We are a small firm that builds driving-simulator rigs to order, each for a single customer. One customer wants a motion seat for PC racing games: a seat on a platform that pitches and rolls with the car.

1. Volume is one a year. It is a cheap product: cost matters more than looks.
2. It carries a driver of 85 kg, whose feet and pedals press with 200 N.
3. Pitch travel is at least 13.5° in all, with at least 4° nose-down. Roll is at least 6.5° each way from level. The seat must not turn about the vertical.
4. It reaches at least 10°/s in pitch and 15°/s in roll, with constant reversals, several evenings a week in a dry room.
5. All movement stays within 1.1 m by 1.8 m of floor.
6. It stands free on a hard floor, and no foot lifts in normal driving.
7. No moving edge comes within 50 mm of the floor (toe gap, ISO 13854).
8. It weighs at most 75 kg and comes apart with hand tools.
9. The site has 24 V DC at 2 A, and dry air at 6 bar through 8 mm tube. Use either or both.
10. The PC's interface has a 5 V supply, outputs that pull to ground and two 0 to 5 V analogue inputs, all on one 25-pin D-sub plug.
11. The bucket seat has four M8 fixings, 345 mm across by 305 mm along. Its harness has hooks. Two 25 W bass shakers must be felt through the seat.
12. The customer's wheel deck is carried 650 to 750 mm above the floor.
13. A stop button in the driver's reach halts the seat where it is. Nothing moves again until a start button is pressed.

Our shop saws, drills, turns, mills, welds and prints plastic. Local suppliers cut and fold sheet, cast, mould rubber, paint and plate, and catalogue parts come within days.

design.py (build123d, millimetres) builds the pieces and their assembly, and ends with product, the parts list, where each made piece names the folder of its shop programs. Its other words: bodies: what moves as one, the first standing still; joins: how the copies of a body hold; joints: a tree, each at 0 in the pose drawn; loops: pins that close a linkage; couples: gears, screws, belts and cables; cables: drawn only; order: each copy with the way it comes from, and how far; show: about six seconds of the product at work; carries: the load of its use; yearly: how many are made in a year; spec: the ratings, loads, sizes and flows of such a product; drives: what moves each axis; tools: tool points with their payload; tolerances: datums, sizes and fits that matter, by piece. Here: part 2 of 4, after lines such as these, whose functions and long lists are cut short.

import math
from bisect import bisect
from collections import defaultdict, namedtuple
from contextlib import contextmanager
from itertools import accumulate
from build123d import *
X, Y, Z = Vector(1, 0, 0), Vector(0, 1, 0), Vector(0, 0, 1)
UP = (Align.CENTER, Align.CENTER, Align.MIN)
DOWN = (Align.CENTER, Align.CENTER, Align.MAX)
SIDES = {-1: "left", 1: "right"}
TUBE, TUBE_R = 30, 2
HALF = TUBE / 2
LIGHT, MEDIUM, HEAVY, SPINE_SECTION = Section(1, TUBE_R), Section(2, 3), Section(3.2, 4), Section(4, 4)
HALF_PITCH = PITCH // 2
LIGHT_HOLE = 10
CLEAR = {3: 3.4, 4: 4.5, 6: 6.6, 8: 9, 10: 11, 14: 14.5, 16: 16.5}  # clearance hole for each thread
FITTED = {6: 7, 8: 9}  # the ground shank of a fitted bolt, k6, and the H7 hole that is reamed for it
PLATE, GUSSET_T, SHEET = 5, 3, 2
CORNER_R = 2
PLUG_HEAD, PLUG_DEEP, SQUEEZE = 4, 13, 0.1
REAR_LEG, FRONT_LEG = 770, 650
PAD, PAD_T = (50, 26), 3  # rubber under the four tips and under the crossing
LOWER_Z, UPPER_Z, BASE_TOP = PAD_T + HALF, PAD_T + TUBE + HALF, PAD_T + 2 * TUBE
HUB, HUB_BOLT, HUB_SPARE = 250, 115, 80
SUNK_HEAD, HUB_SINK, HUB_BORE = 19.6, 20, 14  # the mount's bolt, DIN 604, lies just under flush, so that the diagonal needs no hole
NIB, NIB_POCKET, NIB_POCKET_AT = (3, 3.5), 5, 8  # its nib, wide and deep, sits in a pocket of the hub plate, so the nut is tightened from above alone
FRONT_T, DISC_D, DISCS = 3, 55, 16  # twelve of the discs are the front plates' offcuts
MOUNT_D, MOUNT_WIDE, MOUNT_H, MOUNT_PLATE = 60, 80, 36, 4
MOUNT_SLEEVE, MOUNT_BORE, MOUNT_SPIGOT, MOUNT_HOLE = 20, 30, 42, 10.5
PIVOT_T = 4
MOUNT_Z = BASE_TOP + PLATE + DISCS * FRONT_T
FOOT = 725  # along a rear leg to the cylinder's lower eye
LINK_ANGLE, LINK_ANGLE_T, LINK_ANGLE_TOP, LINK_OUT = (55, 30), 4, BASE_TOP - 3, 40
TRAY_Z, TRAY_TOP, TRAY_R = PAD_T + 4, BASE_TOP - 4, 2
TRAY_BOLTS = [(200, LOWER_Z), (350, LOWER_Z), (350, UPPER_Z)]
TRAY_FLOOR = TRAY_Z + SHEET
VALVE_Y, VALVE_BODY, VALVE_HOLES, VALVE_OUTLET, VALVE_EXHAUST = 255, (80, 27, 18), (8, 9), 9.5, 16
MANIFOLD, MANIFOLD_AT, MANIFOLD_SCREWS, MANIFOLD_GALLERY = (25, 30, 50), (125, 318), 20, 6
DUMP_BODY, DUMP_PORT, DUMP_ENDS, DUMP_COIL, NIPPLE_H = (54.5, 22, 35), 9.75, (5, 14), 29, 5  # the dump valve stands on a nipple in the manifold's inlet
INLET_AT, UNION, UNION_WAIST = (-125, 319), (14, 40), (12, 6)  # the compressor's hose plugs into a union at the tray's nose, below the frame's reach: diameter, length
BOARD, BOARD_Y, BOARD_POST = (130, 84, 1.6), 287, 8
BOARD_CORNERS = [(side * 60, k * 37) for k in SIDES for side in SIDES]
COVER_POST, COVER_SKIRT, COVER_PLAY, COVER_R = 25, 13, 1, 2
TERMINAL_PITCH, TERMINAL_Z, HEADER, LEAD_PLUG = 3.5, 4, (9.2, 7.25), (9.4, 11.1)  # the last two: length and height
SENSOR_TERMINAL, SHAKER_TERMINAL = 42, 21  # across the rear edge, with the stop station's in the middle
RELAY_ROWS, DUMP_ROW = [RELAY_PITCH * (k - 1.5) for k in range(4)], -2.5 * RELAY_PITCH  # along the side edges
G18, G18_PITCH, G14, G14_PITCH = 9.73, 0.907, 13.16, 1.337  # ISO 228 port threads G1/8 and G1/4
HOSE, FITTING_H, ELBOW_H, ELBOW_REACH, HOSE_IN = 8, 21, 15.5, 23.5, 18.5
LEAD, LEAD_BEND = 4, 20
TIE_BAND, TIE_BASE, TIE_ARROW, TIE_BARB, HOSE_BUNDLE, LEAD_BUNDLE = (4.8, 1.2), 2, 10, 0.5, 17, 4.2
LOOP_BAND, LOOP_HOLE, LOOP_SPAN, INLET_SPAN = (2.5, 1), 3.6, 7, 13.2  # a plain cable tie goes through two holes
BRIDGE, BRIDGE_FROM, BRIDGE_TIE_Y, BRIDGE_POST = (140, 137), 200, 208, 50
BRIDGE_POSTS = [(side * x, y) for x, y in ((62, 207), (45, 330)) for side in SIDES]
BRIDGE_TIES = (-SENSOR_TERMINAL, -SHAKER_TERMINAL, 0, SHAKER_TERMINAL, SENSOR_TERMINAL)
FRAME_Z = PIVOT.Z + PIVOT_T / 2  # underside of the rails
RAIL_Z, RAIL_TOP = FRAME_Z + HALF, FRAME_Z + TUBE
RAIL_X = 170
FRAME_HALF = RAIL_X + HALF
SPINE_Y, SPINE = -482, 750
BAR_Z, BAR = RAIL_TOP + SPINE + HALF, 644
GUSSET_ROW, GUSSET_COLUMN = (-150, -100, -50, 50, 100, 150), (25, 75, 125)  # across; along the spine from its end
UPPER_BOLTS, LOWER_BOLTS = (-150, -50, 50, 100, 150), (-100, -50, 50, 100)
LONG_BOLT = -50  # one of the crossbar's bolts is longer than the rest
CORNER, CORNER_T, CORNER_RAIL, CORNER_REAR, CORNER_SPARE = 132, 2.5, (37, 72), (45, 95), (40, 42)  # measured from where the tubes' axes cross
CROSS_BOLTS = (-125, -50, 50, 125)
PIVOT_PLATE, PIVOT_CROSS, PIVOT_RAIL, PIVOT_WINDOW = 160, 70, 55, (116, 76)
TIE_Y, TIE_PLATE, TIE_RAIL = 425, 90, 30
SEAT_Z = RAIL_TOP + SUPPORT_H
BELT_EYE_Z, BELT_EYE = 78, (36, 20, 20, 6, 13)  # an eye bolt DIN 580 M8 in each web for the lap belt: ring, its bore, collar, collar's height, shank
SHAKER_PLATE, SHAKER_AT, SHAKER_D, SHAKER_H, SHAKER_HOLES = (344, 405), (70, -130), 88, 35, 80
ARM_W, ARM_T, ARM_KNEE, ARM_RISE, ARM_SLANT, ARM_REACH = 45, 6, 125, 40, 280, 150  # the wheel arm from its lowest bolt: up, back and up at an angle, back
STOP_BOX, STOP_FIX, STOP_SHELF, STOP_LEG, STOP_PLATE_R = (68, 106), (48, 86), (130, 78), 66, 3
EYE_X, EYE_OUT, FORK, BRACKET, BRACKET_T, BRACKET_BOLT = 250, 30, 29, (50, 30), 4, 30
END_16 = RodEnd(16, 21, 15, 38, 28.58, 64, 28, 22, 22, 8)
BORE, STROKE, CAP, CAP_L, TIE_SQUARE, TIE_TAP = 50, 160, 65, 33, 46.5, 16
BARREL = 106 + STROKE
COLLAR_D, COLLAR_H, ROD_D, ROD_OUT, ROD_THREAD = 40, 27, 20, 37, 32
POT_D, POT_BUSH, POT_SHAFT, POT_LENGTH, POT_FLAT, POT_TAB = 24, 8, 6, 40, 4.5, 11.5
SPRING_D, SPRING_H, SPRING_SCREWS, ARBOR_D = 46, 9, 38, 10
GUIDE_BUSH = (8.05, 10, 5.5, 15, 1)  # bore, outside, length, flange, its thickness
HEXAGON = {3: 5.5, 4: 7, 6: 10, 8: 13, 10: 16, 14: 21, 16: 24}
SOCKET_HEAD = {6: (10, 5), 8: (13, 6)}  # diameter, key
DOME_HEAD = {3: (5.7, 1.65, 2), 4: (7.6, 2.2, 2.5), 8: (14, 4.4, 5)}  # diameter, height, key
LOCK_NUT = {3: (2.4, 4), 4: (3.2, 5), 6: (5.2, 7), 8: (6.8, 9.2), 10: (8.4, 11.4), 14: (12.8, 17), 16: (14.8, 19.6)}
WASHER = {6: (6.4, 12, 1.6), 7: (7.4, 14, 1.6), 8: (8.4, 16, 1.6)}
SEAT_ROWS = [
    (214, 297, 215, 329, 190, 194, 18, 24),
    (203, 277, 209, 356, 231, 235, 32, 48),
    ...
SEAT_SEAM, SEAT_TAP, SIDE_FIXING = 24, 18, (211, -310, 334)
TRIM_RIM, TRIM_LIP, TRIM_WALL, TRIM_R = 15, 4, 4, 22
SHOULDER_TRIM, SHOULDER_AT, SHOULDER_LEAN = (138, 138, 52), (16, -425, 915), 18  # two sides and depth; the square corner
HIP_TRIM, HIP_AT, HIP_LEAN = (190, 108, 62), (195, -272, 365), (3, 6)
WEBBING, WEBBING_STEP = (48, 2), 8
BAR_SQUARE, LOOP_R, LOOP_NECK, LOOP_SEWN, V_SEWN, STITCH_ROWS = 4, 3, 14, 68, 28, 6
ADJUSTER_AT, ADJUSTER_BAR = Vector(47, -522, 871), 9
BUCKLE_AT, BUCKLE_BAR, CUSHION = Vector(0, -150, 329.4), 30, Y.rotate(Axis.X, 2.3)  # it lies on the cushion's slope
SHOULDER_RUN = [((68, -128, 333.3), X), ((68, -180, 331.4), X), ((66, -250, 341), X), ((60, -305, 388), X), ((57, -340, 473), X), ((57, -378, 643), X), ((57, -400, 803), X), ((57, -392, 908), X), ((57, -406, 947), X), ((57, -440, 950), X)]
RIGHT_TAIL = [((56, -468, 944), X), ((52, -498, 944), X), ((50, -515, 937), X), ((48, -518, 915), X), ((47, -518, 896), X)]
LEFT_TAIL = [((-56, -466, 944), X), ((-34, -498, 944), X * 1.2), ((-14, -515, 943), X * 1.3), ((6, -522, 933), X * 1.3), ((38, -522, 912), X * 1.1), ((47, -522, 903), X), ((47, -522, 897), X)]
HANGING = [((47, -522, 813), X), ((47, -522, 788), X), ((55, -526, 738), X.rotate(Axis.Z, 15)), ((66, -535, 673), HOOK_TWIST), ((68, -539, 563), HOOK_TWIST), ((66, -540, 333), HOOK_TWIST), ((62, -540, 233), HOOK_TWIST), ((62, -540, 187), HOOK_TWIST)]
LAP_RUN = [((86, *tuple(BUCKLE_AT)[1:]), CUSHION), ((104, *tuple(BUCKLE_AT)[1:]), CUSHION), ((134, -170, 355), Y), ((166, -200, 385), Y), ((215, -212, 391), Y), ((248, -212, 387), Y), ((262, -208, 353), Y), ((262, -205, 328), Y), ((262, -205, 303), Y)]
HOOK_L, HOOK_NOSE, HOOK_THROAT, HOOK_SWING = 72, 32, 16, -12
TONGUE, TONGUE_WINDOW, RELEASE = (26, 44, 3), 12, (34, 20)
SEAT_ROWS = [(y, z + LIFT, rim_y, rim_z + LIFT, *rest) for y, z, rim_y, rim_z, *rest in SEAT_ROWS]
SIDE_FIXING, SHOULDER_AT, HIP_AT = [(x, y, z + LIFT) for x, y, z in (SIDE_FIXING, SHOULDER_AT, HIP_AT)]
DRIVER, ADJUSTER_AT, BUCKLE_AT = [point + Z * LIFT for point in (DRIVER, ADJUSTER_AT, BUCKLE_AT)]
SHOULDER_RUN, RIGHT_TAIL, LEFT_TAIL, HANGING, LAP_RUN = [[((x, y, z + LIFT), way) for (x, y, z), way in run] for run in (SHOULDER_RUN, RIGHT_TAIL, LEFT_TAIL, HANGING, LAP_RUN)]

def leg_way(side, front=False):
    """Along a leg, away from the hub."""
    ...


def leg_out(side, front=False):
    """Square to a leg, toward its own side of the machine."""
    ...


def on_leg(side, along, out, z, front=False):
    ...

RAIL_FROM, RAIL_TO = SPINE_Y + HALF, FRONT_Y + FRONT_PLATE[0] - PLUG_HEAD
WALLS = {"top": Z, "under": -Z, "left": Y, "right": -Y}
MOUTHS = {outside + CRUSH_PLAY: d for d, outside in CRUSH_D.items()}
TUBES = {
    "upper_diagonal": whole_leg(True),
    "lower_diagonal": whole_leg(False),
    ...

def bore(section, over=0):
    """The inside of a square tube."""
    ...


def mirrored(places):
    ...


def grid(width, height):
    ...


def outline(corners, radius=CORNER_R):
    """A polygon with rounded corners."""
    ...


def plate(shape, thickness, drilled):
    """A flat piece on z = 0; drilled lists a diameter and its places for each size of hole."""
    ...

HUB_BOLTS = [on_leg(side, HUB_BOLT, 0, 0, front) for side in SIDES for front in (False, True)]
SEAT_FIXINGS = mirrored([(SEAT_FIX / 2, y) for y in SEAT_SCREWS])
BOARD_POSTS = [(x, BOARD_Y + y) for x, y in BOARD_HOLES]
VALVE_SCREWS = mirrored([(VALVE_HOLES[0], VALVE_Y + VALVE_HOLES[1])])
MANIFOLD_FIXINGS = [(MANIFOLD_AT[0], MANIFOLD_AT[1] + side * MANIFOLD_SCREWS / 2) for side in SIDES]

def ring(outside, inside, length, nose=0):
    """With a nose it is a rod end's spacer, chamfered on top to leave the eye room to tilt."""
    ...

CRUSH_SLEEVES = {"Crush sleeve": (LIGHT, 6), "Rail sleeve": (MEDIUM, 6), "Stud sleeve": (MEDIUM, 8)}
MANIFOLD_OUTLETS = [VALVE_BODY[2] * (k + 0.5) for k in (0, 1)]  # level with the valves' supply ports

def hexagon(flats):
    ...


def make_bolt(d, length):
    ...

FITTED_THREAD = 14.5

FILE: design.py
def make_fitted_bolt(d, length):
    """Its ground shank ends half a millimetre short of the last plate's outer face; at the corner plates it ends inside a wider washer."""
    with BuildPart() as bolt:
        add(make_bolt(d, length))
        Cylinder(FITTED[d] / 2, length - FITTED_THREAD, align=DOWN)
    return bolt.part


def make_eye_bolt():
    """The ring lies in the xz plane."""
    outside, inside, collar, high, shank = BELT_EYE
    with BuildPart() as bolt:
        Cylinder(4, shank, align=DOWN)  # M8
        Cylinder(collar / 2, high / 2, align=UP)
        with Locations((0, 0, high / 2)):
            Cone(collar / 2, collar / 8, high / 2, align=UP)
        with Locations(Location((0, 0, outside / 2 + 0.5), (90, 0, 0))):
            Torus((outside + inside) / 4, (outside - inside) / 4)
    return bolt.part


def make_guide_bush():
    inside, outside, length, flange, thick = GUIDE_BUSH
    with BuildPart() as bush:
        Cylinder(outside / 2, length - thick, align=DOWN)
        chamfer(bush.edges().sort_by(Axis.Z)[0], thick / 2)
        Cylinder(flange / 2, thick, align=UP)
        Cylinder(inside / 2, 2 * length, mode=Mode.SUBTRACT)
    return bush.part


def make_floor_pad():
    return plate(RectangleRounded(*PAD, CORNER_R), PAD_T, [])


def make_socket_screw(d, length):
    head, key = SOCKET_HEAD[d]
    with BuildPart() as screw:
        Cylinder(head / 2, d, align=UP)
        Cylinder(d / 2, length, align=DOWN)
        extrude(Pos(0, 0, d) * hexagon(key), -d / 2, mode=Mode.SUBTRACT)
    return screw.part


NIB_BOLT_THREAD = 32


def make_nib_bolt(d, length):
    with BuildPart() as bolt:
        Cone(0, SUNK_HEAD / 2, SUNK_HEAD / 2, align=DOWN)
        Cylinder(d / 2, length, align=DOWN)
        Box(SUNK_HEAD / 2 - 0.3, *NIB, align=(Align.MIN, Align.CENTER, Align.MAX))
    return bolt.part


def make_clinch_stud(d, length):
    with BuildPart() as pin:
        Cylinder(d / 2, length, align=UP)
    return pin.part


def make_bumper(wide, narrow, high):
    with BuildPart() as bumper:
        Cone(narrow / 2, wide / 2, high, align=DOWN)
    return bumper.part


def make_button_screw(d, length):
    head, high, key = DOME_HEAD[d]
    with BuildPart() as screw:
        Cylinder(head / 2, high, align=UP)
        fillet(screw.edges().sort_by(Axis.Z)[-1], high * 0.8)
        Cylinder(d / 2, length, align=DOWN)
        extrude(Pos(0, 0, high) * hexagon(key), -high / 2, mode=Mode.SUBTRACT)
    return screw.part


def make_threaded_rod(d, length):
    with BuildPart() as rod:
        Cylinder(d / 2, length, align=DOWN)
    return rod.part


def make_nut(d, height, collar=0):
    with BuildPart() as nut:
        extrude(hexagon(HEXAGON[d]), height)
        if collar:
            Cylinder(HEXAGON[d] * 0.45, collar, align=UP)
        Cylinder(d / 2, max(height, collar), align=UP, mode=Mode.SUBTRACT)
    return nut.part


def make_lock_nut(d):
    return make_nut(d, *LOCK_NUT[d])


def make_washer(d):
    inside, outside, thickness = WASHER[d]
    return ring(outside, inside, thickness)


def make_standoff(d, length, stud=0):
    with BuildPart() as post:
        extrude(hexagon(HEXAGON[d]), length)
        with Locations((0, 0, length)):
            Cylinder(d / 2, stud or length, align=DOWN, mode=Mode.SUBTRACT)
        if stud:
            Cylinder(d / 2, stud, align=DOWN)
    return post.part


PLUGS = {LIGHT: "Tube plug", MEDIUM: "Rail plug", HEAVY: "Diagonal plug"}


def make_tube_plug(section):
    inside, rib = TUBE - 2 * section.wall, bore(section, SQUEEZE)
    with BuildPart() as plug:
        with BuildSketch():
            RectangleRounded(TUBE, TUBE, section.corner)
        extrude(amount=PLUG_HEAD)
        fillet(plug.faces().sort_by(Axis.Z)[-1].edges(), 1.5)
        with BuildSketch():
            RectangleRounded(inside - 2.4, inside - 2.4, 1)
        extrude(amount=-PLUG_DEEP)
        with BuildSketch(*[Plane.XY.offset(-3 * k) for k in (1, 2, 3, 4)]):
            add(rib)  # free, the ribs are a millimetre or more over the bore; drawn folded back
        extrude(amount=1)
        Box(inside - 6, inside - 6, PLUG_DEEP, align=DOWN, mode=Mode.SUBTRACT)
    return plug.part


def make_cable_tie(span, bundle):
    """Closed round a lead that runs along y, through two holes in a sheet whose face is z = 0."""
    width, thick = LOOP_BAND
    with BuildPart() as tie:
        with BuildSketch(Plane.XZ), Locations((0, (bundle - SHEET) / 2)):
            RectangleRounded(span + thick, bundle + SHEET + 2 * thick, 2 * thick)
            RectangleRounded(span - thick, bundle + SHEET, thick, mode=Mode.SUBTRACT)
        extrude(amount=width / 2, both=True)
        with Locations((span / 2, 0, 0.2)):
            Box(3.6, 4.7, 5, align=(Align.MIN, Align.CENTER, Align.MIN))  # ratchet head
    return tie.part


# Push-mount ties: the hole, the wall that each is pushed through, and its bundle.
PUSH_TIES = {
    "Leg tie": (LIGHT_HOLE, LIGHT.wall, HOSE_BUNDLE),
    "Diagonal tie": (LIGHT_HOLE, HEAVY.wall, HOSE_BUNDLE),
    "Member tie": (CLEAR[6], LIGHT.wall, LEAD_BUNDLE),
    "Rail tie": (CLEAR[6], MEDIUM.wall, LEAD_BUNDLE),
    "Plate tie": (CLEAR[6], FRONT_T, LEAD_BUNDLE),
    "Arm tie": (CLEAR[6], ARM_T, LEAD_BUNDLE),
}


def make_push_tie(hole, wall, bundle):
    """A cable tie whose arrowhead is pushed through a hole at the origin, and springs open behind the wall; the bundle runs along y."""
    width, thick = TIE_BAND
    with BuildPart() as tie:
        Cylinder(hole / 2 + 2, TIE_BASE, align=UP)
        barb, behind, tip = hole / 2 + TIE_BARB, -wall - 0.1, -wall - TIE_ARROW
        with BuildSketch(Plane.XZ):
            Polygon((0, 0), (0, tip), (1, tip), (barb, behind - 1), (barb, behind), (hole / 2 - 0.3, behind), (hole / 2 - 0.3, behind + 0.9), (hole / 2 - 1, behind + 0.9), (hole / 2 - 1, behind - 1), (0.8, tip + 2.5), (0.8, 0), align=None)
            mirror(about=Plane.YZ)
        extrude(amount=1, both=True)
        with Locations(Location((0, 0, TIE_BASE + bundle / 2 + 0.5), (90, 0, 0))):
            Cylinder(bundle / 2 + thick, width)
            Cylinder(bundle / 2, width, mode=Mode.SUBTRACT)
    return tie.part


def make_rod_end(end):
    """The ball's centre is the origin, its bore lies along y, the shank points down; one with spanner flats is tapped."""
    with BuildPart() as eye:
        Cylinder(end.head / 2, end.eye, rotation=(90, 0, 0))
        fillet(eye.edges().filter_by(GeomType.CIRCLE), end.eye * 0.15)
        with Locations((0, 0, -end.reach)):
            Cylinder(end.neck / 2, end.reach - (end.ball + end.head) / 4, align=UP)
        if end.flats:
            extrude(Pos(0, 0, -end.reach) * hexagon(end.flats), end.collar)
            with Locations((0, 0, -end.reach)):
                Cylinder(end.bore / 2, end.thread, align=UP, mode=Mode.SUBTRACT)
        with Locations(*[Location((0, side * end.eye, 0), (90, 0, 0)) for side in SIDES]):
            Cylinder(end.ball * 0.35 + end.head * 0.15, end.eye * 1.1, mode=Mode.SUBTRACT)
        Sphere(end.ball / 2 + 0.03, mode=Mode.SUBTRACT)
    return eye.part


def make_rod_end_ball(end):
    with BuildPart() as ball:
        Sphere(end.ball / 2)
        Box(2 * end.ball, end.wide, 2 * end.ball, mode=Mode.INTERSECT)
        Cylinder(end.bore / 2, end.wide, rotation=(90, 0, 0), mode=Mode.SUBTRACT)
    return ball.part


RUBBERS = ("Lower rubber", "Middle rubber", "Upper rubber")
MOUNT_GRIP = MOUNT_PLATE + 2 * MOUNT_H + PIVOT_T  # from the mount's underside to the top of its sleeve


def make_mount_foot():
    """The lower washer and the sleeve, in one."""
    with BuildPart() as foot:
        Cylinder(MOUNT_D / 2, MOUNT_PLATE, align=UP)
        Cylinder(MOUNT_SLEEVE / 2, MOUNT_GRIP, align=UP)
        Cylinder(MOUNT_HOLE / 2, MOUNT_GRIP, align=UP, mode=Mode.SUBTRACT)
    return foot.part


def rubber_cone(low, high, spigot=0):
    """A cone of the mount between two heights above its narrow end."""
    radii = [(MOUNT_D + (MOUNT_WIDE - MOUNT_D) * z / MOUNT_H) / 2 for z in (low, high)]
    with BuildPart() as rubber:
        with Locations((0, 0, low)):
            Cone(*radii, high - low, align=UP)
            if spigot:
                Cylinder(MOUNT_SPIGOT / 2, high - low + spigot, align=UP)
        Cylinder(MOUNT_BORE / 2, 2 * MOUNT_H, align=UP, mode=Mode.SUBTRACT)
    return rubber.part


def make_mount_rubber(layer):
    low, high = (MOUNT_H * k / len(RUBBERS) for k in (layer, layer + 1))
    return rubber_cone(low, high, PIVOT_T - 0.5 if high == MOUNT_H else 0)


def make_rebound_rubber():
    return rubber_cone(0, MOUNT_H)


def make_mount_head():
    return ring(MOUNT_D, MOUNT_HOLE, MOUNT_PLATE)


PORTS = (-CAP_L / 2, CAP_L / 2 - BARREL)


def make_cylinder_barrel():
    """The front face lies on z = 0, the ports face +y."""
    with BuildPart() as body:
        with BuildSketch(Plane.XY, Plane.XY.offset(CAP_L - BARREL)):
            RectangleRounded(CAP, CAP, CAP / 10)
        extrude(amount=-CAP_L)
        with BuildSketch(Plane.XY.offset(-CAP_L)):
            RectangleRounded(CAP - 3, CAP - 3, 8)
            with PolarLocations(CAP / 2 - 1.5, 4):
                Rectangle(6, 5, mode=Mode.SUBTRACT)  # sensor slots
                with Locations((0, -CAP / 5), (0, CAP / 5)):
                    Circle(3, mode=Mode.SUBTRACT)  # flutes between the ribs
            Circle(BORE / 2, mode=Mode.SUBTRACT)
        extrude(amount=2 * CAP_L - BARREL)
        Cylinder(COLLAR_D / 2, COLLAR_H, align=UP)
        with Locations((0, 0, -BARREL)):
            Cylinder(COLLAR_D / 2, 4, align=DOWN)
        Cylinder(ROD_D / 2 + 0.1, 2 * CAP_L, mode=Mode.SUBTRACT)
        with Locations(*[(x, y, z) for x, y in grid(TIE_SQUARE, TIE_SQUARE) for z in (0, -BARREL)]):
            Cylinder(4, 2 * TIE_TAP, mode=Mode.SUBTRACT)  # M8
        with Locations(*[Location((0, CAP / 2, z), (90, 0, 0)) for z in PORTS]):
            Cylinder(G14 / 2, 10, align=UP, mode=Mode.SUBTRACT)
            with Locations((0.3 * CAP, 0, 0)):
                Cylinder(3, 1.5, align=UP, mode=Mode.SUBTRACT)  # cushion screw
    return body.part


def make_piston_rod():
    """The rod's shoulder lies on z = 0."""
    length = BARREL - CAP_L + ROD_OUT
    with BuildPart() as rod:
        Cylinder(ROD_D / 2, length, align=DOWN)
        with Locations((0, 0, -length)):
            Cylinder(BORE / 2 - 0.1, BARREL - 2 * CAP_L - STROKE, align=UP)
        with Locations((17, 0, 0), (-17, 0, 0)):
            Box(17, ROD_D, 7, align=DOWN, mode=Mode.SUBTRACT)  # spanner flats
        Cylinder(END_16.bore / 2, ROD_THREAD, align=UP)
    return rod.part


VALVE_END, VALVE_COIL, VALVE_PLUG = 12, 26, 26
VALVE_PORTS = [(x, 1) for x in (-VALVE_OUTLET, VALVE_OUTLET)] + [(x, -1) for x in (-VALVE_EXHAUST, 0, VALVE_EXHAUST)]
VALVE_GLAND = Vector(VALVE_BODY[0] / 2 + VALVE_END + VALVE_COIL + 8, VALVE_BODY[1] / 2 + 14, VALVE_BODY[2] / 2)


def make_valve_body():
    """Lying on its side: outlets toward +y, supply and exhausts toward -y."""
    with BuildPart() as body:
        Box(*VALVE_BODY, align=UP)
        fillet(body.edges().filter_by(Axis.X), 1)
        with Locations(*mirrored([(VALVE_HOLES[0], -VALVE_HOLES[1])])):
            Cylinder(1.65, VALVE_BODY[2], align=UP, mode=Mode.SUBTRACT)
        with Locations(*[Location((x, side * VALVE_BODY[1] / 2, VALVE_BODY[2] / 2), (90, 0, 0)) for x, side in VALVE_PORTS]):
            Cylinder(G18 / 2, 16, mode=Mode.SUBTRACT)
    return body.part


def make_valve_coils():
    """Pilot block, coil and cable plug, at both ends."""
    length, tall, thick = VALVE_BODY
    with BuildPart() as coils:
        with Locations(((length + VALVE_END + VALVE_COIL) / 2, 0, thick / 2)):
            Box(VALVE_END + VALVE_COIL, tall - 1, thick - 0.6)
        with Locations((length / 2 + VALVE_END + VALVE_COIL / 2, (tall - 1 + VALVE_PLUG) / 2, thick / 2)):
            Box(VALVE_COIL - 2, VALVE_PLUG, thick - 2)
        with Locations(Location(VALVE_GLAND, (0, 90, 0))):
            Cylinder(6.5, 10, align=DOWN)
            Cylinder(LEAD / 2 + 0.1, 8, align=DOWN, mode=Mode.SUBTRACT)
        mirror(about=Plane.YZ)
    return coils.part


def make_fitting():
    with BuildPart() as fitting:
        extrude(hexagon(14), 5)
        Cylinder(6.9, FITTING_H - 2.5, align=UP)
        Cylinder(6, FITTING_H, align=UP)
        Cylinder(G18 / 2, 6, align=DOWN)
        Cylinder(3, 2 * FITTING_H, mode=Mode.SUBTRACT)
        with Locations((0, 0, FITTING_H)):
            Cylinder(HOSE / 2 + 0.1, HOSE_IN, align=DOWN, mode=Mode.SUBTRACT)
    return fitting.part


def make_elbow():
    """The hose goes in from +x."""
    with BuildPart() as elbow:
        extrude(hexagon(16), 5.5)
        Cylinder(7, ELBOW_H, align=UP)
        Cylinder(G14 / 2, 7, align=DOWN)
        with Locations(Location((ELBOW_REACH, 0, ELBOW_H), (0, 90, 0))):
            Cylinder(7.5, ELBOW_REACH + 7.5, align=DOWN)
            Cylinder(HOSE / 2 + 0.1, HOSE_IN, align=DOWN, mode=Mode.SUBTRACT)
            Cylinder(3, ELBOW_REACH + 3, align=DOWN, mode=Mode.SUBTRACT)
        Cylinder(2.8, 2 * ELBOW_H, mode=Mode.SUBTRACT)
    return elbow.part


def make_union():
    """A hose goes in at each end, along z; a cable tie holds its waist."""
    outside, length = UNION
    with BuildPart() as union:
        with Locations((0, 0, length / 2)):
            Cylinder(UNION_WAIST[0] / 2, length / 2, align=DOWN)
            Cylinder(outside / 2, (length - UNION_WAIST[1]) / 2, align=DOWN)
            Cylinder(HOSE / 2 + 0.1, HOSE_IN, align=DOWN, mode=Mode.SUBTRACT)
        mirror(about=Plane.XY)
        Cylinder(3, length, mode=Mode.SUBTRACT)
    return union.part


def make_inlet_throttle():
    """An elbow with a needle and its lock nut on top, and opposite the hose a button that vents the cylinder."""
    with BuildPart() as throttle:
        add(make_elbow())
        with Locations((0, 0, ELBOW_H + 5)):
            Cylinder(6.5, 7, align=UP)
        extrude(Pos(0, 0, ELBOW_H + 12) * hexagon(9), 3)
        with Locations((0, 0, ELBOW_H + 15)):
            Cylinder(2.5, 4, align=UP)
        with Locations((0, 0, ELBOW_H + 19)):
            Cylinder(5, 5, align=UP)
        with Locations(Location((-7.5, 0, ELBOW_H), (0, -90, 0))):
            Cylinder(4, 6, align=UP)
    return throttle.part


def make_nipple():
    """Its hexagon stands on z = 0, between two G1/4 threads."""
    with BuildPart() as nipple:
        extrude(hexagon(17), NIPPLE_H)
        with Locations((0, 0, NIPPLE_H / 2)):
            Cylinder(G14 / 2, NIPPLE_H + 2 * 7)
            Cylinder(4, NIPPLE_H + 2 * 7, mode=Mode.SUBTRACT)
    return nipple.part


DUMP_PORTS = [(0, 0, -1, G14, G14_PITCH), (-DUMP_PORT, DUMP_BODY[2], 1, G14, G14_PITCH), (DUMP_PORT, DUMP_BODY[2], 1, G18, G18_PITCH)]  # outlet, supply, exhaust: x, z, the way it faces, thread
DUMP_GLAND = Vector(DUMP_BODY[0] / 2 + DUMP_ENDS[1] + DUMP_COIL + 8, 0, DUMP_BODY[2] + 10)


def make_dump_valve():
    """Its outlet is the origin and faces down; supply and exhaust are on top."""
    with BuildPart() as body:
        Box(*DUMP_BODY, align=UP)
        fillet(body.edges().filter_by(Axis.X), 1)
        for x, z, _, thread, _ in DUMP_PORTS:
            with Locations((x, 0, z)):
                Cylinder(thread / 2, 20, mode=Mode.SUBTRACT)
        with Locations((-DUMP_BODY[0] / 2, 0, 0.5)):
            Box(DUMP_ENDS[0], DUMP_BODY[1] - 2, DUMP_BODY[2] - 1, align=(Align.MAX, Align.CENTER, Align.MIN))  # spring cover
    return body.part


def make_dump_coil():
    """Pilot block, coil and cable plug."""
    length, thick, tall = DUMP_BODY
    with BuildPart() as coil:
        with Locations((length / 2, 0, 0.5)):
            Box(DUMP_ENDS[1] + DUMP_COIL, thick - 1, tall - 1, align=(Align.MIN, Align.CENTER, Align.MIN))
        with Locations((length / 2 + DUMP_ENDS[1] + DUMP_COIL / 2, 0, tall - 0.5)):
            Box(DUMP_COIL - 2, thick - 2, 22, align=UP)
        with Locations(Location(DUMP_GLAND, (0, 90, 0))):
            Cylinder(6.5, 10, align=DOWN)
            Cylinder(LEAD / 2 + 0.1, 8, align=DOWN, mode=Mode.SUBTRACT)
    return coil.part


def make_silencer():
    with BuildPart() as silencer:
        extrude(hexagon(12), 4)
        Cone(5.5, 4.5, 16, align=UP)
        Cylinder(G18 / 2, 6, align=DOWN)
        Cylinder(2.5, 26, mode=Mode.SUBTRACT)
    return silencer.part


def make_lead_plug(poles):
    """The board's edge is the y axis, and the lead leaves toward +x."""
    # The header and the plug that latches into it are drawn as one
    width = poles * TERMINAL_PITCH
    with BuildPart() as plug:
        Box(HEADER[0], width + 1.4, HEADER[1], align=(Align.MAX, Align.CENTER, Align.MIN))
        Box(LEAD_PLUG[0], width, LEAD_PLUG[1], align=(Align.MIN, Align.CENTER, Align.MIN))
        with Locations((LEAD_PLUG[0] / 2, 0, LEAD_PLUG[1])), GridLocations(0, TERMINAL_PITCH, 1, poles):
            Cylinder(1.3, 2, align=DOWN, mode=Mode.SUBTRACT)  # terminal screws
    return plug.part


def make_throttle():
    """An exhaust silencer with a needle, a lock nut and a knurled head."""
    with BuildPart() as throttle:
        add(make_silencer())
        extrude(Pos(0, 0, 16) * hexagon(7), 2.5)
        with Locations((0, 0, 27)):
            Cylinder(2, 11, align=DOWN)
            Cylinder(3.5, 4, align=DOWN)
    return throttle.part


POT_LUGS, POT_DEPTH, POT_FLAT_L = Vector(0, -21, -3.5), 10, 25


def make_pot_body():
    with BuildPart() as pot:
        Cylinder(POT_D / 2, POT_DEPTH, align=DOWN)
        Cylinder(POT_BUSH / 2, POT_BUSH, align=UP)
        with Locations(*[(x, POT_LUGS.Y / 2 - 0.5, POT_LUGS.Z) for x in (-7.5, 0, 7.5)]):
            Box(2.2, 1 - POT_LUGS.Y, 0.5)
        with Locations((POT_TAB, 0, 0.5)):
            Box(0.9, 2.4, 2)  # locating tab
        with Locations((0, 0, -1.5)):
            Cylinder(POT_SHAFT / 2 + 0.05, POT_BUSH + 2, align=UP, mode=Mode.SUBTRACT)
    return pot.part


def make_pot_shaft():
    with BuildPart() as shaft:
        with Locations((0, 0, POT_LENGTH)):
            Cylinder(POT_SHAFT / 2, POT_LENGTH + 1.4, align=DOWN)
        with Locations((0, POT_FLAT, POT_LENGTH)):
            Box(POT_SHAFT, POT_SHAFT, POT_FLAT_L, align=DOWN, mode=Mode.SUBTRACT)
    return shaft.part


def make_pot_nut():
    with BuildPart() as nut:
        extrude(hexagon(11), 2.5)
        Cylinder(POT_BUSH / 2, 2.5, align=UP, mode=Mode.SUBTRACT)
    return nut.part


def make_spring_case():
    """A tape measure's spiral spring in its case, which hangs below z = 0."""
    with BuildPart() as case:
        Cylinder(SPRING_D / 2, SPRING_H, align=DOWN)
        Cylinder(ARBOR_D / 2 + 0.1, SPRING_H, align=DOWN, mode=Mode.SUBTRACT)
        with Locations(*mirrored([(SPRING_SCREWS / 2, 0)])):
            Cylinder(1.5, SPRING_H, align=DOWN, mode=Mode.SUBTRACT)  # M3
    return case.part


def make_spring_arbor():
    with BuildPart() as arbor:
        with BuildSketch(Plane.XY.offset(-0.3)):
            Circle(POT_SHAFT / 2 + 0.03)
            with Locations((0, POT_FLAT + 0.03)):
                Rectangle(POT_SHAFT, POT_SHAFT, mode=Mode.SUBTRACT)
        keyed = extrude(amount=-SPRING_H, mode=Mode.PRIVATE)
        with Locations((0, 0, -0.3)):
            Cylinder(ARBOR_D / 2, SPRING_H - 0.3, align=DOWN)
        add(keyed, mode=Mode.SUBTRACT)
    return arbor.part


SHAKER_FLANGE, SHAKER_TAGS = 4, Vector(0, SHAKER_D / 2 + 8, -SHAKER_H / 2)


def make_shaker():
    """Its flange lies on z = 0, the body hangs below."""
    with BuildPart() as shaker:
        with BuildSketch():
            RectangleRounded(SHAKER_HOLES + 14, SHAKER_HOLES + 14, 7)
            with Locations(*grid(SHAKER_HOLES, SHAKER_HOLES)):
                Circle(CLEAR[4] / 2, mode=Mode.SUBTRACT)
        extrude(amount=-SHAKER_FLANGE)
        Cylinder(SHAKER_D / 2, SHAKER_H, align=DOWN)
        fillet(shaker.edges().sort_by(Axis.Z)[0], 6)
        with Locations(SHAKER_TAGS):
            Box(20, 12, 10, align=(Align.CENTER, Align.MAX, Align.CENTER))  # terminals
    return shaker.part


STOP_BASE, STOP_H, STOP_WALL, STOP_HEAD, STOP_GLAND = 27, 53, 2.5, 40, (13.5, 20)  # the gland's height and length
STOP_BUTTON, START_BUTTON, START_D = 22, -25, 22  # the buttons' places along the box


def make_stop_base():
    with BuildPart() as base:
        with BuildSketch():
            RectangleRounded(*STOP_BOX, 5)
        extrude(amount=STOP_BASE)
        offset(amount=-STOP_WALL, openings=base.faces().sort_by(Axis.Z)[-1])
        with Locations(*grid(*STOP_FIX)):
            Cylinder(CLEAR[4] / 2, STOP_WALL, align=UP, mode=Mode.SUBTRACT)
        with Locations(Location((0, -STOP_BOX[1] / 2, STOP_GLAND[0]), (90, 0, 0))):
            Cylinder(11, STOP_GLAND[1], align=UP)  # M20 cable gland
            Cylinder(LEAD / 2 + 0.1, 2 * STOP_GLAND[1], mode=Mode.SUBTRACT)
    return base.part


def make_stop_lid():
    with BuildPart() as lid:
        with BuildSketch(Plane.XY.offset(STOP_BASE)):
            RectangleRounded(*STOP_BOX, 5)
        extrude(amount=STOP_H - STOP_BASE)
        offset(amount=-STOP_WALL, openings=lid.faces().sort_by(Axis.Z)[0])
        fillet(lid.faces().sort_by(Axis.Z)[-1].edges(), 2)
        for y, d in ((STOP_BUTTON, 18), (START_BUTTON, START_D)):
            with Locations((0, y, STOP_H)):
                Cylinder(14.75, 11, align=UP)
                Cylinder(d / 2 + 0.1, 22, mode=Mode.SUBTRACT)
    return lid.part


def make_stop_head():
    with BuildPart() as head:
        with Locations((0, STOP_BUTTON, STOP_H + 20)):
            Cylinder(STOP_HEAD / 2, 19, align=UP)
            fillet(head.edges().sort_by(Axis.Z)[-1], 9)
            Cylinder(9, 25, align=DOWN)
    return head.part


def make_start_button():
    with BuildPart() as button:
        with Locations((0, START_BUTTON, STOP_H + 10)):
            Cylinder(START_D / 2, 15, align=DOWN)
        fillet(button.edges().sort_by(Axis.Z)[-1], 1)
    return button.part


# ================================================================ Seat and harness
def at(origin, z, x=None):
    """A place whose z axis points along z, and whose x axis comes nearest to x."""
    z = Vector(z).normalized()
    x = Vector(x) if x is not None else Y if abs(z.X) > 0.9 else X
    return Plane(Vector(origin), x_dir=x - z * x.dot(z), z_dir=z).location


def way_of(place, way):
    return (place * Pos(way)).position - place.position


def point_of(place, *point):
    return (place * Pos(*point)).position


def eased(rows):
    """The rows, and one more between each two, on curves that never overshoot them."""
    rates = [[v - u for u, v in zip(a, b)] for a, b in zip(rows, rows[1:])]
    slopes = [rates[0], *([2 * p * q / (p + q) if p * q > 0 else 0 for p, q in zip(a, b)] for a, b in zip(rates, rates[1:])), rates[-1]]
    middles = [[(a + b) / 2 + (p - q) / 8 for a, b, p, q in zip(rows[k], rows[k + 1], slopes[k], slopes[k + 1])] for k in range(len(rates))]
    return [row for pair in zip(rows, middles) for row in pair] + [rows[-1]]

def seat_section(back_y, back_z, rim_y, rim_z, half, half_rim, rim, pad):
    """A padded U: the back panel from seam to seam, then the cover over both rims and the inside."""
    back = Vector(0, back_y, back_z)
    ahead = Vector(0, rim_y, rim_z) - back
    corner = min(SEAT_SEAM, 0.4 * ahead.length, 0.4 * half)
    seam, nose = Vector(half, corner), Vector(half_rim - rim / 2, ahead.length - rim / 2)
    up = (nose - Vector(half - rim / 2, 0)).normalized()
    out = Vector(up.Y, -up.X)
    outer, inner = nose + (up + out) * rim * 0.55, nose + (up - out) * rim * 0.55
    hollow, tucked = Vector(max(half - rim - 0.3 * pad, 0.3 * half), pad), seam - out * corner / 12
    panel = [Vector(0, 0), Vector(half / 2, 0), Vector(half - corner, 0), Vector(half - corner / 5, corner / 4), seam - up * corner / 5, tucked]
    cover = [tucked, *(seam + (outer - seam) * f for f in (0.08, 0.4, 0.8, 1)), *(inner + (hollow - inner) * f for f in (0, 0.25, 0.7, 1)), Vector(hollow.X * 0.6, pad), Vector(0, pad)]
    edges = []
    for net in ([Vector(-p.X, p.Y) for p in panel[:0:-1]] + panel, cover + [Vector(-p.X, p.Y) for p in cover[-2::-1]]):
        smooth = [net[0], *((a + b * 4 + c) / 6 for a, b, c in zip(net, net[1:], net[2:])), net[-1]]
        edges.append(Edge.make_spline([back + X * p.X + ahead.normalized() * p.Y for p in smooth], parameters=list(range(len(net)))))
    return Wire(edges)


def trim_outline(size, inset):
    """The rounded right triangle of a belt slot, set in from the trim's rim."""
    a, b, _ = size
    scale_down = 1 - inset / ((a + b - math.hypot(a, b)) / 2)
    return outline([(inset, inset), (inset + a * scale_down, inset), (inset, inset + b * scale_down)], TRIM_R - inset)


def belt_trim(size):
    with BuildPart() as trim:
        extrude(Pos(0, 0, size[2] / 2) * trim_outline(size, 0), -TRIM_LIP)
        fillet(trim.faces().sort_by(Axis.Z)[-1].edges(), TRIM_LIP * 0.7)
        mirror(about=Plane.XY)
        extrude(trim_outline(size, TRIM_RIM - TRIM_WALL), size[2] / 2, both=True)
        extrude(trim_outline(size, TRIM_RIM), size[2] / 2, both=True, mode=Mode.SUBTRACT)
    return trim.part


def make_shoulder_trim():
    return belt_trim(SHOULDER_TRIM)


def make_hip_trim():
    return belt_trim(HIP_TRIM)


def shoulder_slot(side):
    x, y, z = SHOULDER_AT
    rising = Z.rotate(Axis.X, SHOULDER_LEAN)
    return at((side * x, y, z), (X * side).cross(rising), X * side)


def hip_slot(side):
    x, y, z = HIP_AT
    ahead, rising = Y.rotate(Axis.Z, -side * HIP_LEAN[0]), Z.rotate(Axis.Y, side * HIP_LEAN[1])
    return at((side * x, y, z), ahead.cross(rising), ahead)


SIDE_FIXINGS = [at((side * SIDE_FIXING[0], *SIDE_FIXING[1:]), X * side) for side in SIDES]  # for side brackets; a screw blanks each


def make_seat():
    """Drawn where it stands: a fixed-back bucket with a seam round its back panel."""
    with BuildPart() as seat:
        add(Solid.make_loft([seat_section(*row) for row in eased(SEAT_ROWS)]))
        split(bisect_by=Plane.XY.offset(SEAT_Z))
        for size, slot in ((SHOULDER_TRIM, shoulder_slot), (HIP_TRIM, hip_slot)):
            with BuildPart(mode=Mode.PRIVATE) as room:
                extrude(Pos(0, 0, size[2] / 2 - TRIM_LIP) * trim_outline(size, 0), TRIM_R)
                mirror(about=Plane.XY)
                extrude(trim_outline(size, TRIM_RIM - TRIM_WALL), size[2] / 2, both=True)
            add([slot(side) * room.part for side in SIDES], mode=Mode.SUBTRACT)
        with Locations(*[(x, y, SEAT_Z) for x, y in SEAT_FIXINGS]):
            Cylinder(4, SEAT_TAP, align=UP, mode=Mode.SUBTRACT)  # M8
        with Locations(*SIDE_FIXINGS):
            Cylinder(9, SEAT_TAP, align=UP, mode=Mode.SUBTRACT)
            Cylinder(4, SEAT_TAP, align=DOWN, mode=Mode.SUBTRACT)  # M8
    return seat.part


def sewn_loop(length=LOOP_SEWN):
    """A strap's end, turned round a bar on the x axis and stitched to itself toward +y."""
    width, thick = WEBBING
    with BuildPart() as loop:
        with BuildSketch(Plane.YZ):
            Circle(LOOP_R + thick)
            Polygon((0, 0), (1, -LOOP_R - thick + 0.2), (LOOP_NECK, -thick), (length, -thick), (length, thick), (LOOP_NECK, thick), (1, LOOP_R + thick - 0.2), align=None)
            Circle(LOOP_R, mode=Mode.SUBTRACT)
        extrude(amount=width / 2 + 1, both=True)
        with Locations(*[(0, (length + LOOP_NECK) / 2, side * thick) for side in SIDES]), GridLocations(width / (STITCH_ROWS + 1), 0, STITCH_ROWS, 1):
            Box(1.5, length - LOOP_NECK - 8, 1, mode=Mode.SUBTRACT)
    return loop.part


def run_end(run, side=1):
    """Where the bar lies that the last row of a hanging strap is sewn round."""
    (x, y, z), way = run[-1]
    return at((side * x, y, z - LOOP_SEWN + 4), way.cross(Z), way)


def webbing(run, *loops):
    """A strap lofted through sections at even steps along its run, with the loops that are sewn at its ends."""
    rows = eased(eased(eased([(*point, *way) for point, way in run])))
    along = [0, *accumulate(math.dist(a[:3], b[:3]) for a, b in zip(rows, rows[1:]))]
    count = round(along[-1] / WEBBING_STEP)
    with BuildPart() as strap:
        for step in range(count + 1):
            k = min(bisect(along, length := along[-1] * step / count), len(rows) - 1)
            share = (length - along[k - 1]) / (along[k] - along[k - 1])
            row = [a + (b - a) * share for a, b in zip(rows[k - 1], rows[k])]
            across, ahead = Vector(row[3:]), Vector(rows[k][:3]) - Vector(rows[k - 1][:3])
            with BuildSketch(at(row[:3], across.cross(ahead).cross(across), across)):
                Rectangle(WEBBING[0] * across.length, WEBBING[1])
        loft(ruled=True)
        for loop in loops:
            add(loop)
    return strap.part


def on_side(run, side):
    return [((side * x, y, z), way) for (x, y, z), way in run]


def make_right_shoulder_strap():
    return webbing(SHOULDER_RUN + RIGHT_TAIL)


def make_left_shoulder_strap():
    return webbing(on_side(SHOULDER_RUN, -1) + LEFT_TAIL, at(ADJUSTER_AT + Z * ADJUSTER_BAR, -Y, X) * sewn_loop(V_SEWN))


def make_rear_strap():
    return webbing(HANGING, at(ADJUSTER_AT - Z * ADJUSTER_BAR, Y, X) * sewn_loop(), run_end(HANGING) * sewn_loop())


def make_lap_strap(side):
    return webbing(on_side(LAP_RUN, side), at(BUCKLE_AT + X * side * BUCKLE_BAR, X.cross(CUSHION), -CUSHION * side) * sewn_loop(), run_end(LAP_RUN, side) * sewn_loop())


def strap_eye(span):
    """A steel frame for webbing, with two bars along x so far apart."""
    with BuildSketch() as eye:
        RectangleRounded(WEBBING[0] + 18, span + BAR_SQUARE, 5)
        RectangleRounded(WEBBING[0] + 6, span - BAR_SQUARE, 1.5, mode=Mode.SUBTRACT)
    return eye.sketch


def make_adjuster():
    with BuildPart() as adjuster:
        extrude(strap_eye(2 * ADJUSTER_BAR), BAR_SQUARE / 2, both=True)
        fillet(adjuster.faces().filter_by(Axis.Z).edges(), 1)
    return adjuster.part


def make_snap_hook():
    """The webbing's bar lies on the x axis; the hook hangs toward -y, closed by a spring leaf."""
    span, nose = 12, (0, HOOK_NOSE / 2 - HOOK_L)
    with BuildPart() as hook:
        with BuildSketch():
            add(Pos(0, -span / 2) * strap_eye(span))
            Polygon((-22, -span), (-HOOK_NOSE / 2, nose[1]), (HOOK_NOSE / 2, nose[1]), (22, -span), align=None)
            with Locations(nose):
                Circle(HOOK_NOSE / 2)
            with Locations((0, nose[1] + HOOK_THROAT / 2)):
                SlotOverall(2 * HOOK_THROAT, HOOK_THROAT, rotation=90, mode=Mode.SUBTRACT)
            with Locations((0, nose[1] + HOOK_THROAT * 0.7)):
                Rectangle(HOOK_NOSE / 2, HOOK_THROAT, align=(Align.MIN, Align.CENTER), mode=Mode.SUBTRACT)
            with Locations((HOOK_THROAT / 2 + 2, nose[1] + HOOK_THROAT * 0.7)):
                Rectangle(1, HOOK_THROAT + 2)  # the leaf is drawn shut, in one with the hook
        extrude(amount=BAR_SQUARE / 2, both=True)
    return hook.part


def half_eye(side):
    """One bar of the buckle's frame, with the cheeks that run in from it."""
    with BuildSketch() as half:
        add(strap_eye(2 * BUCKLE_BAR))
        with Locations((0, side * (BUCKLE_BAR - 9))):
            Rectangle(2 * WEBBING[0], BUCKLE_BAR, align=(Align.CENTER, Align.MIN if side > 0 else Align.MAX), mode=Mode.INTERSECT)
    return half.sketch


def make_buckle():
    """The right lap strap is sewn round its bar; the button on top draws the pawl out of the tongue's window."""
    with BuildPart() as buckle:
        Box(WEBBING[0] + 12, 2 * BUCKLE_BAR - 16, 14)
        fillet(buckle.faces().sort_by(Axis.Z)[-1].edges(), 3)
        extrude(half_eye(-1), BAR_SQUARE / 2, both=True)
        with Locations((0, BUCKLE_BAR, 0)):
            Box(TONGUE[0] + 0.6, TONGUE[1] + 1, TONGUE[2] + 0.4, align=(Align.CENTER, Align.MAX, Align.CENTER), mode=Mode.SUBTRACT)
        Box(TONGUE_WINDOW - 1, TONGUE_WINDOW - 1, 2 * TONGUE[2])  # the pawl, drawn in one with the housing
        with BuildSketch(Plane.XY.offset(7)):
            RectangleRounded(RELEASE[0] + 2, RELEASE[1] + 2, 4)
            RectangleRounded(*RELEASE, 3, mode=Mode.SUBTRACT)
        extrude(amount=-2, mode=Mode.SUBTRACT)
    return buckle.part


def make_tongue():
    """The left lap strap is sewn round its bar."""
    shoulder = BUCKLE_BAR - 7.5
    with BuildPart() as tongue:
        with BuildSketch():
            add(half_eye(1))
            with Locations((0, shoulder)):
                Rectangle(WEBBING[0] + 12, 2, align=(Align.CENTER, Align.MIN))
                Rectangle(TONGUE[0], TONGUE[1] - BUCKLE_BAR + shoulder, align=(Align.CENTER, Align.MAX))
                with Locations(*mirrored([(WEBBING[0], 0)])):
                    Rectangle(2 * WEBBING[0] - TONGUE[0], BUCKLE_BAR, align=(Align.CENTER, Align.MAX), mode=Mode.SUBTRACT)
            Rectangle(TONGUE_WINDOW, TONGUE_WINDOW, mode=Mode.SUBTRACT)
        extrude(amount=TONGUE[2] / 2, both=True)
    return tongue.part


# ================================================================ Where each copy stands, and the order in which it goes in
PLACES, BODIES, ORDER, JOINS = defaultdict(list), defaultdict(list, base=[]), [], []
BENCHES = [ORDER]


def copy_at(piece, place, body):
    PLACES[piece].append(place)
    BODIES[body].append(f"{piece}-{len(PLACES[piece])}")
    return BODIES[body][-1]


def step(names, way, travel):
    """way is where the copies come from, a list of moves from their place outward, or the step's own words."""
    if isinstance(way, dict):
        BENCHES[-1].append({"put": names, **way})
    elif isinstance(way, list):
        BENCHES[-1].append({"put": names, "path": way})
    else:
        BENCHES[-1].append({"put": names, "from": way.normalized(), "travel": travel} if way else {"put": names})
    return names


def put(piece, places, body, way=None, travel=60):
    return step([copy_at(piece, place, body) for place in (places if isinstance(places, list) else [places])], way, travel)


def put_unit(parts, way=None, travel=60):
    """The parts of one bought unit, each as (piece, place, body)."""
    return step([copy_at(*part) for part in parts], way, travel)


@contextmanager
def group(name, way, travel=100):
    """What is put inside is built aside, and then goes in as one."""
    BENCHES.append([])
    yield
    steps = BENCHES.pop()
    BENCHES[-1].append({"group": name, "steps": steps})
    step(["@" + name], way, travel)


def screws(piece, heads, way, body, x=None, further=10):
    """way is where their shanks point."""
    return put(piece, [at(head, -way, x) for head in heads], body, -way, int(piece.rpartition("x")[2]) + further)


def nuts(d, seats, way, body, washer=True, x=None, path=None):
    if washer:
        put(f"Washer M{d}", [at(seat, way) for seat in seats], body, path or way, 30)
    return put(f"Lock nut M{d}", [at(seat + way * (WASHER[d][2] if washer else 0), way, x) for seat in seats], body, path or way, 30)


def bolted(d, length, heads, way, grip, body, washer=True, x=None, further=10, kind="Bolt"):
    screws(f"{kind} M{d}x{length}", heads, way, body, x, further)
    nuts(d, [head + way * grip for head in heads], way, body, washer, x)


def tube_of(copy):
    return TUBES[copy.partition("-")[0].lower().replace(" ", "_")]


def put_tube(piece, place, body, way):
    """Its crush sleeves are dropped into their mouths first."""
    section, row = tube_of(piece).section, tube_of(piece).holes
    if not (mouths := [hole for hole in row if hole[1] in MOUTHS]):
        return put(piece, place, body, way)[0]
    with group(f"{piece.lower()} {len(PLACES[piece]) + 1}", way):
        tube = put(piece, place, body)[0]
        for sleeve_piece, (fits, bolt) in CRUSH_SLEEVES.items():
            for wall, out in WALLS.items():
                if seats := [place * at(X * x - out * (HALF - section.wall), out) for x, d, mouth in mouths if (section, MOUTHS[d], mouth) == (fits, bolt, wall)]:
                    put(sleeve_piece, seats, body, way_of(place, out), 40)
    return tube


def plug(end, way, body, tube, x=Z):
    JOINS.append([put(PLUGS[tube_of(tube).section], at(end, way, x), body, way, 30)[0], tube, "press"])


def joined(names, holder, how):
    JOINS.extend([name, holder, how] for name in names)


def tie_on(places, body, holder):
    joined(put("Cable tie", places, body, {"in_place": "tied"}), holder, "tie")


def lying(origin, along):
    return at(origin, Z, along)


def standing(origin, along, facing):
    """For a flat piece whose y is upright: it lies between origin and origin + facing."""
    normal = along.cross(Z)
    return at(origin + (facing if normal.dot(facing) < 0 else Vector()), normal, along)


def rod_end(size, centre, pointing, pin, body, pinned_to):
    """The eye belongs to the link, its ball to the bolt that clamps it."""
    return [(f"Rod end {size}", at(centre, pointing, pin.cross(pointing)), body), (f"Ball {size}", at(centre, pointing - pin * pin.dot(pointing), pin.cross(pointing)), pinned_to)]


def build_base():
    tubes = {}
    for upper, level, z in ((False, "Lower", LOWER_Z), (True, "Upper", UPPER_Z)):
        rear = -1 if upper else 1
        tubes[upper, rear, False] = tubes[upper, -rear, True] = put_tube(f"{level} diagonal", lying(Z * z, leg_way(rear)), "base", Z if upper else None)
        tubes[upper, -rear, False] = put_tube(f"{level} rear leg", lying(Z * z, leg_way(-rear)), "base", Z)
        tubes[upper, rear, True] = put_tube(f"{level} front leg", lying(Z * z, leg_way(rear, True)), "base", Z)
    with group("hub", Z):
        put("Hub plate", Pos(0, 0, BASE_TOP), "base")
        screws("Nib bolt M10x150", [Z * (BASE_TOP + (HUB_SINK - SUNK_HEAD) / 2)], Z, "base")
        for k in range(DISCS):
            put("Spacer disc", Pos(0, 0, BASE_TOP + PLATE + k * FRONT_T), "base", Z, 160)
        put_unit([("Mount foot", Pos(0, 0, MOUNT_Z), "base"), *((name, Pos(0, 0, MOUNT_Z + MOUNT_PLATE), name.lower()) for name in RUBBERS)], Z, 120)
    floor_tubes = {(side, front): tube for (upper, side, front), tube in tubes.items() if not upper}
    screws("Socket screw M6x50", [on_leg(side, HUB_BOLT, 0, PAD_T + TUBE - tube_of(tube).section.wall, front) for (side, front), tube in floor_tubes.items()], Z, "base")
    nuts(6, [p + Z * (BASE_TOP + PLATE) for p in HUB_BOLTS], Z, "base")
    for (side, front), tube in floor_tubes.items():
        joined(put("Floor pad", lying(on_leg(side, (FRONT_LEG if front else REAR_LEG) - PAD[0] / 2, 0, 0, front), leg_way(side, front)), "base", -Z), tube, "glue")
    joined(put("Floor pad", lying(Vector(), leg_way(1)), "base", -Z), floor_tubes[1, False], "glue")
    for (upper, side, front), tube in tubes.items():
        plug(on_leg(side, FRONT_LEG if front else REAR_LEG, 0, UPPER_Z if upper else LOWER_Z, front), leg_way(side, front), "base", tube)
    for side in SIDES:
        out = leg_out(side)
        for k in SIDES:
            put("Upright", standing(on_leg(side, FOOT, k * HALF, 0), leg_way(side), out * k * PLATE), "base", out * k)
        put("Link bracket", at(on_leg(side, FOOT, HALF + PLATE, LINK_ANGLE_TOP), (-Z).cross(out), -Z), "base", out)
        grip = TUBE + 2 * PLATE + LINK_ANGLE_T
        bolted(6, 55, [on_leg(side, FOOT, HALF + PLATE + LINK_ANGLE_T, z) for z in (LOWER_Z, UPPER_Z)], -out, grip, "base", x=leg_way(side))


def valve_place(k):
    return Location((0, VALVE_Y, TRAY_FLOOR + k * VALVE_BODY[2]), (0, 0, 180))


MANIFOLD_PLACE = Pos(*MANIFOLD_AT, TRAY_FLOOR)
DUMP_PLACE = MANIFOLD_PLACE * at(Z * (MANIFOLD[2] + NIPPLE_H), Z, -Y)
DUMP_FITTINGS = {piece: DUMP_PLACE * at((x, 0, z), Z, -Y) for piece, (x, z, *_) in zip(("Hose elbow", "Silencer"), DUMP_PORTS[1:])}
INLET_PLACE = at((*INLET_AT, TRAY_FLOOR + UNION[0] / 2), -Y)
BRIDGE_TOP = TRAY_FLOOR + BRIDGE_POST + SHEET
BOARD_TOP = BRIDGE_TOP + BOARD_POST + BOARD[2]


def side_plug(side, row):
    return lying((side * BOARD[0] / 2, BOARD_Y + row, BOARD_TOP), X * side)


def rear_plug(x):
    return lying((x, BOARD_Y - BOARD[1] / 2, BOARD_TOP), -Y)


LEAD_PLUGS = {
    "Two-pole plug": [*(side_plug(side, row) for row in RELAY_ROWS[:2] for side in SIDES), side_plug(1, DUMP_ROW), *(rear_plug(side * SHAKER_TERMINAL) for side in SIDES)],
    "Three-pole plug": [rear_plug(x) for x in (-SENSOR_TERMINAL, 0, SENSOR_TERMINAL)],
}


def build_manifold():
    """The nipple goes in with anaerobic thread sealant. The dump valve is screwed home and turned back until its coil points aft, clear of the rail; the sealant locks it there."""
    put("Manifold", MANIFOLD_PLACE, "base")
    for z in MANIFOLD_OUTLETS:
        put("Hose fitting", MANIFOLD_PLACE * at((-MANIFOLD[0] / 2, 0, z), -X, Y), "base", -X, 20)
    put("Nipple", MANIFOLD_PLACE * Pos(0, 0, MANIFOLD[2]), "base", Z, 20)
    put_unit([("Dump valve", DUMP_PLACE, "base"), ("Dump coil", DUMP_PLACE, "base")], Z, 20)
    for piece, place in DUMP_FITTINGS.items():
        put(piece, place, "base", Z, 40)


def build_bridge():
    """The board stands over the valves, 70 mm off the floor, under its cover."""
    bridge = put("Lead bridge", Pos(0, 0, BRIDGE_TOP - SHEET), "base")[0]
    tie_on([Pos(x, BRIDGE_TIE_Y, BRIDGE_TOP) for x in BRIDGE_TIES], "base", bridge)
    put("Board post", [Pos(x, y, BRIDGE_TOP) for x, y in BOARD_POSTS], "base", Z)
    screws("Button screw M3x5", [Vector(x, y, BRIDGE_TOP - SHEET) for x, y in BOARD_POSTS], Z, "base")


def build_board():
    with group("board", Z):
        board = put("Relay board", Pos(0, BOARD_Y, BOARD_TOP - BOARD[2]), "base")[0]
        for piece, places in LEAD_PLUGS.items():
            joined(put(piece, places, "base", Z, 20), board, "solder")
    screws("Button screw M3x5", [Vector(x, y, BOARD_TOP) for x, y in BOARD_POSTS[len(BOARD_CORNERS):]], -Z, "base")
    put("Cover post", [Pos(x, BOARD_Y + y, BOARD_TOP) for x, y in BOARD_CORNERS], "base", Z)
    put("Board cover", Pos(0, BOARD_Y, BOARD_TOP + COVER_POST), "base", Z)
    screws("Button screw M3x5", [Vector(x, BOARD_Y + y, BOARD_TOP + COVER_POST + SHEET) for x, y in BOARD_CORNERS], -Z, "base")


def build_tray():
    with group("tray", Z):
        tray = put("Valve tray", Pos(0, 0, TRAY_Z), "base")[0]
        joined(put("Clinch stud M3x45", [Pos(x, y, TRAY_Z) for x, y in VALVE_SCREWS], "base", -Z), tray, "press")
        for k in (0, 1):
            with group(f"valve {k + 1}", Z):
                put_unit([("Valve body", valve_place(k), "base"), ("Valve coils", valve_place(k), "base")])
                for x, side in VALVE_PORTS:
                    port = valve_place(k) * at((x, side * VALVE_BODY[1] / 2, VALVE_BODY[2] / 2), Y * side, Z)
                    put("Throttle" if abs(x) == VALVE_EXHAUST else "Hose fitting", port, "base", -Y * side, 20)
        nuts(3, [Vector(x, y, TRAY_FLOOR + 2 * VALVE_BODY[2]) for x, y in VALVE_SCREWS], Z, "base", False)
        with group("manifold", Z):
            build_manifold()
        put("Bridge post", [Pos(x, y, TRAY_FLOOR) for x, y in BRIDGE_POSTS], "base", Z)
        screws("Button screw M4x8", [Vector(x, y, TRAY_Z) for x, y in MANIFOLD_FIXINGS + BRIDGE_POSTS], Z, "base")
        with group("bridge", Z):
            build_bridge()
        screws("Button screw M4x8", [Vector(x, y, BRIDGE_TOP) for x, y in BRIDGE_POSTS], -Z, "base")
        build_board()
        union = put("Inlet union", INLET_PLACE, "base", Z)[0]
        tie = put("Inlet tie", Pos(*INLET_AT, TRAY_FLOOR), "base", {"in_place": "tied"})[0]
        JOINS.extend([tie, held, "tie"] for held in (tray, union))
    for side in SIDES:
        out, (along, z) = leg_out(side, True), TRAY_BOLTS[-1]
        put("Front lug", standing(on_leg(side, along, HALF, z, True), -leg_way(side, True), out * GUSSET_T), "base", out)
        screws("Bolt M6x45", [on_leg(side, a, HALF + GUSSET_T * ((a, h) == (along, z)), h, True) for a, h in TRAY_BOLTS], -out, "base")
        for a, h in TRAY_BOLTS:
            nuts(6, [on_leg(side, a, -HALF - SHEET, h, True)], -out, "base", path=[-out * 22, Z * 100])


def build_saddle():
    """The pivot plate goes onto the lower cone's spigot. The nut draws the upper washer down on the sleeve, and stays within a spanner's reach from the front."""
    under, top = FRAME_Z - PIVOT_T, Z * (MOUNT_Z + MOUNT_GRIP)
    with group("saddle", Z):
        saddle = put("Pivot plate", Pos(0, 0, under), "frame")[0]
        for side in SIDES:
            put_tube("Cross member", Pos(0, side * PIVOT_CROSS, RAIL_Z), "frame", Z)
        bolted(6, 45, [Vector(x, side * PIVOT_CROSS, under) for x in CROSS_BOLTS for side in SIDES], Z, PIVOT_T + TUBE, "frame")
    JOINS.append(["Upper rubber-1", saddle, "press"])
    put_unit([("Rebound rubber", at(top, -Z), "base"), ("Mount head", Pos(top), "base")], Z, 80)
    nuts(10, [top + Z * MOUNT_PLATE], Z, "base", False)


def build_floor_frame():
    put("Tie plate", Pos(0, TIE_Y, RAIL_TOP), "frame")
    put_tube("Cross member", Pos(0, TIE_Y, RAIL_Z), "frame", -Z)
    rails = [put_tube("Rail", lying((side * RAIL_X, 0, RAIL_Z), Y), "frame", -Z) for side in SIDES]
    tie = [(x, 0) for x in CROSS_BOLTS] + grid(2 * RAIL_X, 2 * TIE_RAIL)
    bolted(6, 45, [Vector(x, TIE_Y + y, RAIL_TOP + GUSSET_T) for x, y in tie], -Z, TUBE + GUSSET_T, "frame")
    for y in reversed(CORNER_RAIL):
        put("Corner sleeve", [Pos(side * RAIL_X, SPINE_Y + y, FRAME_Z + MEDIUM.wall) for side in SIDES], "frame", -Y, y + TUBE)
    rear_tube = put_tube("Rear tube", Pos(0, SPINE_Y, RAIL_Z), "frame", -Y)
    for z, way in ((RAIL_TOP, Z), (FRAME_Z - CORNER_T, -Z)):
        put("Corner plate", [at((side * RAIL_X, SPINE_Y, z + CORNER_T * (side > 0)), -Z * side, -X * side) for side in SIDES], "frame", way)
    grip = TUBE + 2 * CORNER_T
    corner = mirrored([(RAIL_X - x, SPINE_Y) for x in CORNER_REAR] + [(RAIL_X, SPINE_Y + CORNER_RAIL[1])])
    upward = [Vector(x, y, FRAME_Z - CORNER_T) for x, y in corner]
    downward = [Vector(side * RAIL_X, SPINE_Y + CORNER_RAIL[0], RAIL_TOP + CORNER_T) for side in SIDES]
    for heads, way in ((upward, Z), (downward, -Z)):
        screws("Fitted bolt M6x50", heads, way, "frame")
        put("Shank washer", [at(head + way * grip, way) for head in heads], "frame", way, 30)
        nuts(6, [head + way * (grip + WASHER[FITTED[6]][2]) for head in heads], way, "frame", False)
    for side, rail in zip(SIDES, rails):
        plug((side * RAIL_X, RAIL_TO, RAIL_Z), Y, "frame", rail)
        plug((side * (FRAME_HALF - PLUG_HEAD), SPINE_Y, RAIL_Z), X * side, "frame", rear_tube)


def build_spine():
    front, rear = SPINE_Y + HALF, SPINE_Y - HALF
    put_tube("Spine", at((0, SPINE_Y, RAIL_TOP), X, Z), "frame", Z)
    put("Lower gusset", at((0, rear, FRAME_Z), -Y, X), "frame", -Y)
    put("Spine strap", at((0, front + GUSSET_T, FRAME_Z), -Y, X), "frame", Y, CORNER)
    bolted(8, 50, [Vector(0, front + GUSSET_T, RAIL_TOP + z) for z in GUSSET_COLUMN], -Y, TUBE + 2 * GUSSET_T, "frame", kind="Fitted bolt")
    bolted(6, 50, [Vector(x, front + GUSSET_T, RAIL_Z) for x in LOWER_BOLTS], -Y, TUBE + 2 * GUSSET_T, "frame", further=CORNER, kind="Fitted bolt")
    crossbar = put_tube("Crossbar", Pos(0, SPINE_Y, BAR_Z), "frame", Z)
    put("Upper gusset", at((0, rear - SHEET, BAR_Z + HALF), Y, X), "frame", -Y)
    front_gusset = put("Upper gusset", at((0, front, BAR_Z + HALF), Y, X), "frame", Y)[0]
    face, grip = Vector(0, front + SHEET, BAR_Z), TUBE + 2 * SHEET
    bolted(6, 48, [face - Z * (HALF + z) for z in GUSSET_COLUMN], -Y, grip, "frame", kind="Fitted bolt")
    bolted(6, 50, [face + X * x for x in UPPER_BOLTS if x != LONG_BOLT], -Y, grip, "frame")
    bolted(6, 70, [face + X * LONG_BOLT], -Y, grip, "frame")
    joined(put("Back pad", [at(face - Z * (HALF + z + HALF_PITCH), -Y) for z in GUSSET_COLUMN[:-1]], "frame", Y), front_gusset, "glue")
    forks = [(side * EYE_X, k) for side in SIDES for k in SIDES]
    for k in SIDES:
        for side in SIDES:
            x = EYE_X + k * BRACKET_BOLT
            put("Bracket sleeve", at((side * x, rear + LIGHT.wall, BAR_Z), Y), "frame", X * side, BAR / 2 - x + TUBE)
    put("Cylinder bracket", [at((x + k * FORK / 2, rear, BAR_Z), Z * k, -Y) for x, k in forks], "frame", -Y)
    bolted(6, 45, [Vector(x + k * BRACKET_BOLT, front, BAR_Z) for x, k in forks], -Y, TUBE + BRACKET_T, "frame")
    for side in SIDES:
        plug((side * BAR / 2, SPINE_Y, BAR_Z), X * side, "frame", crossbar)
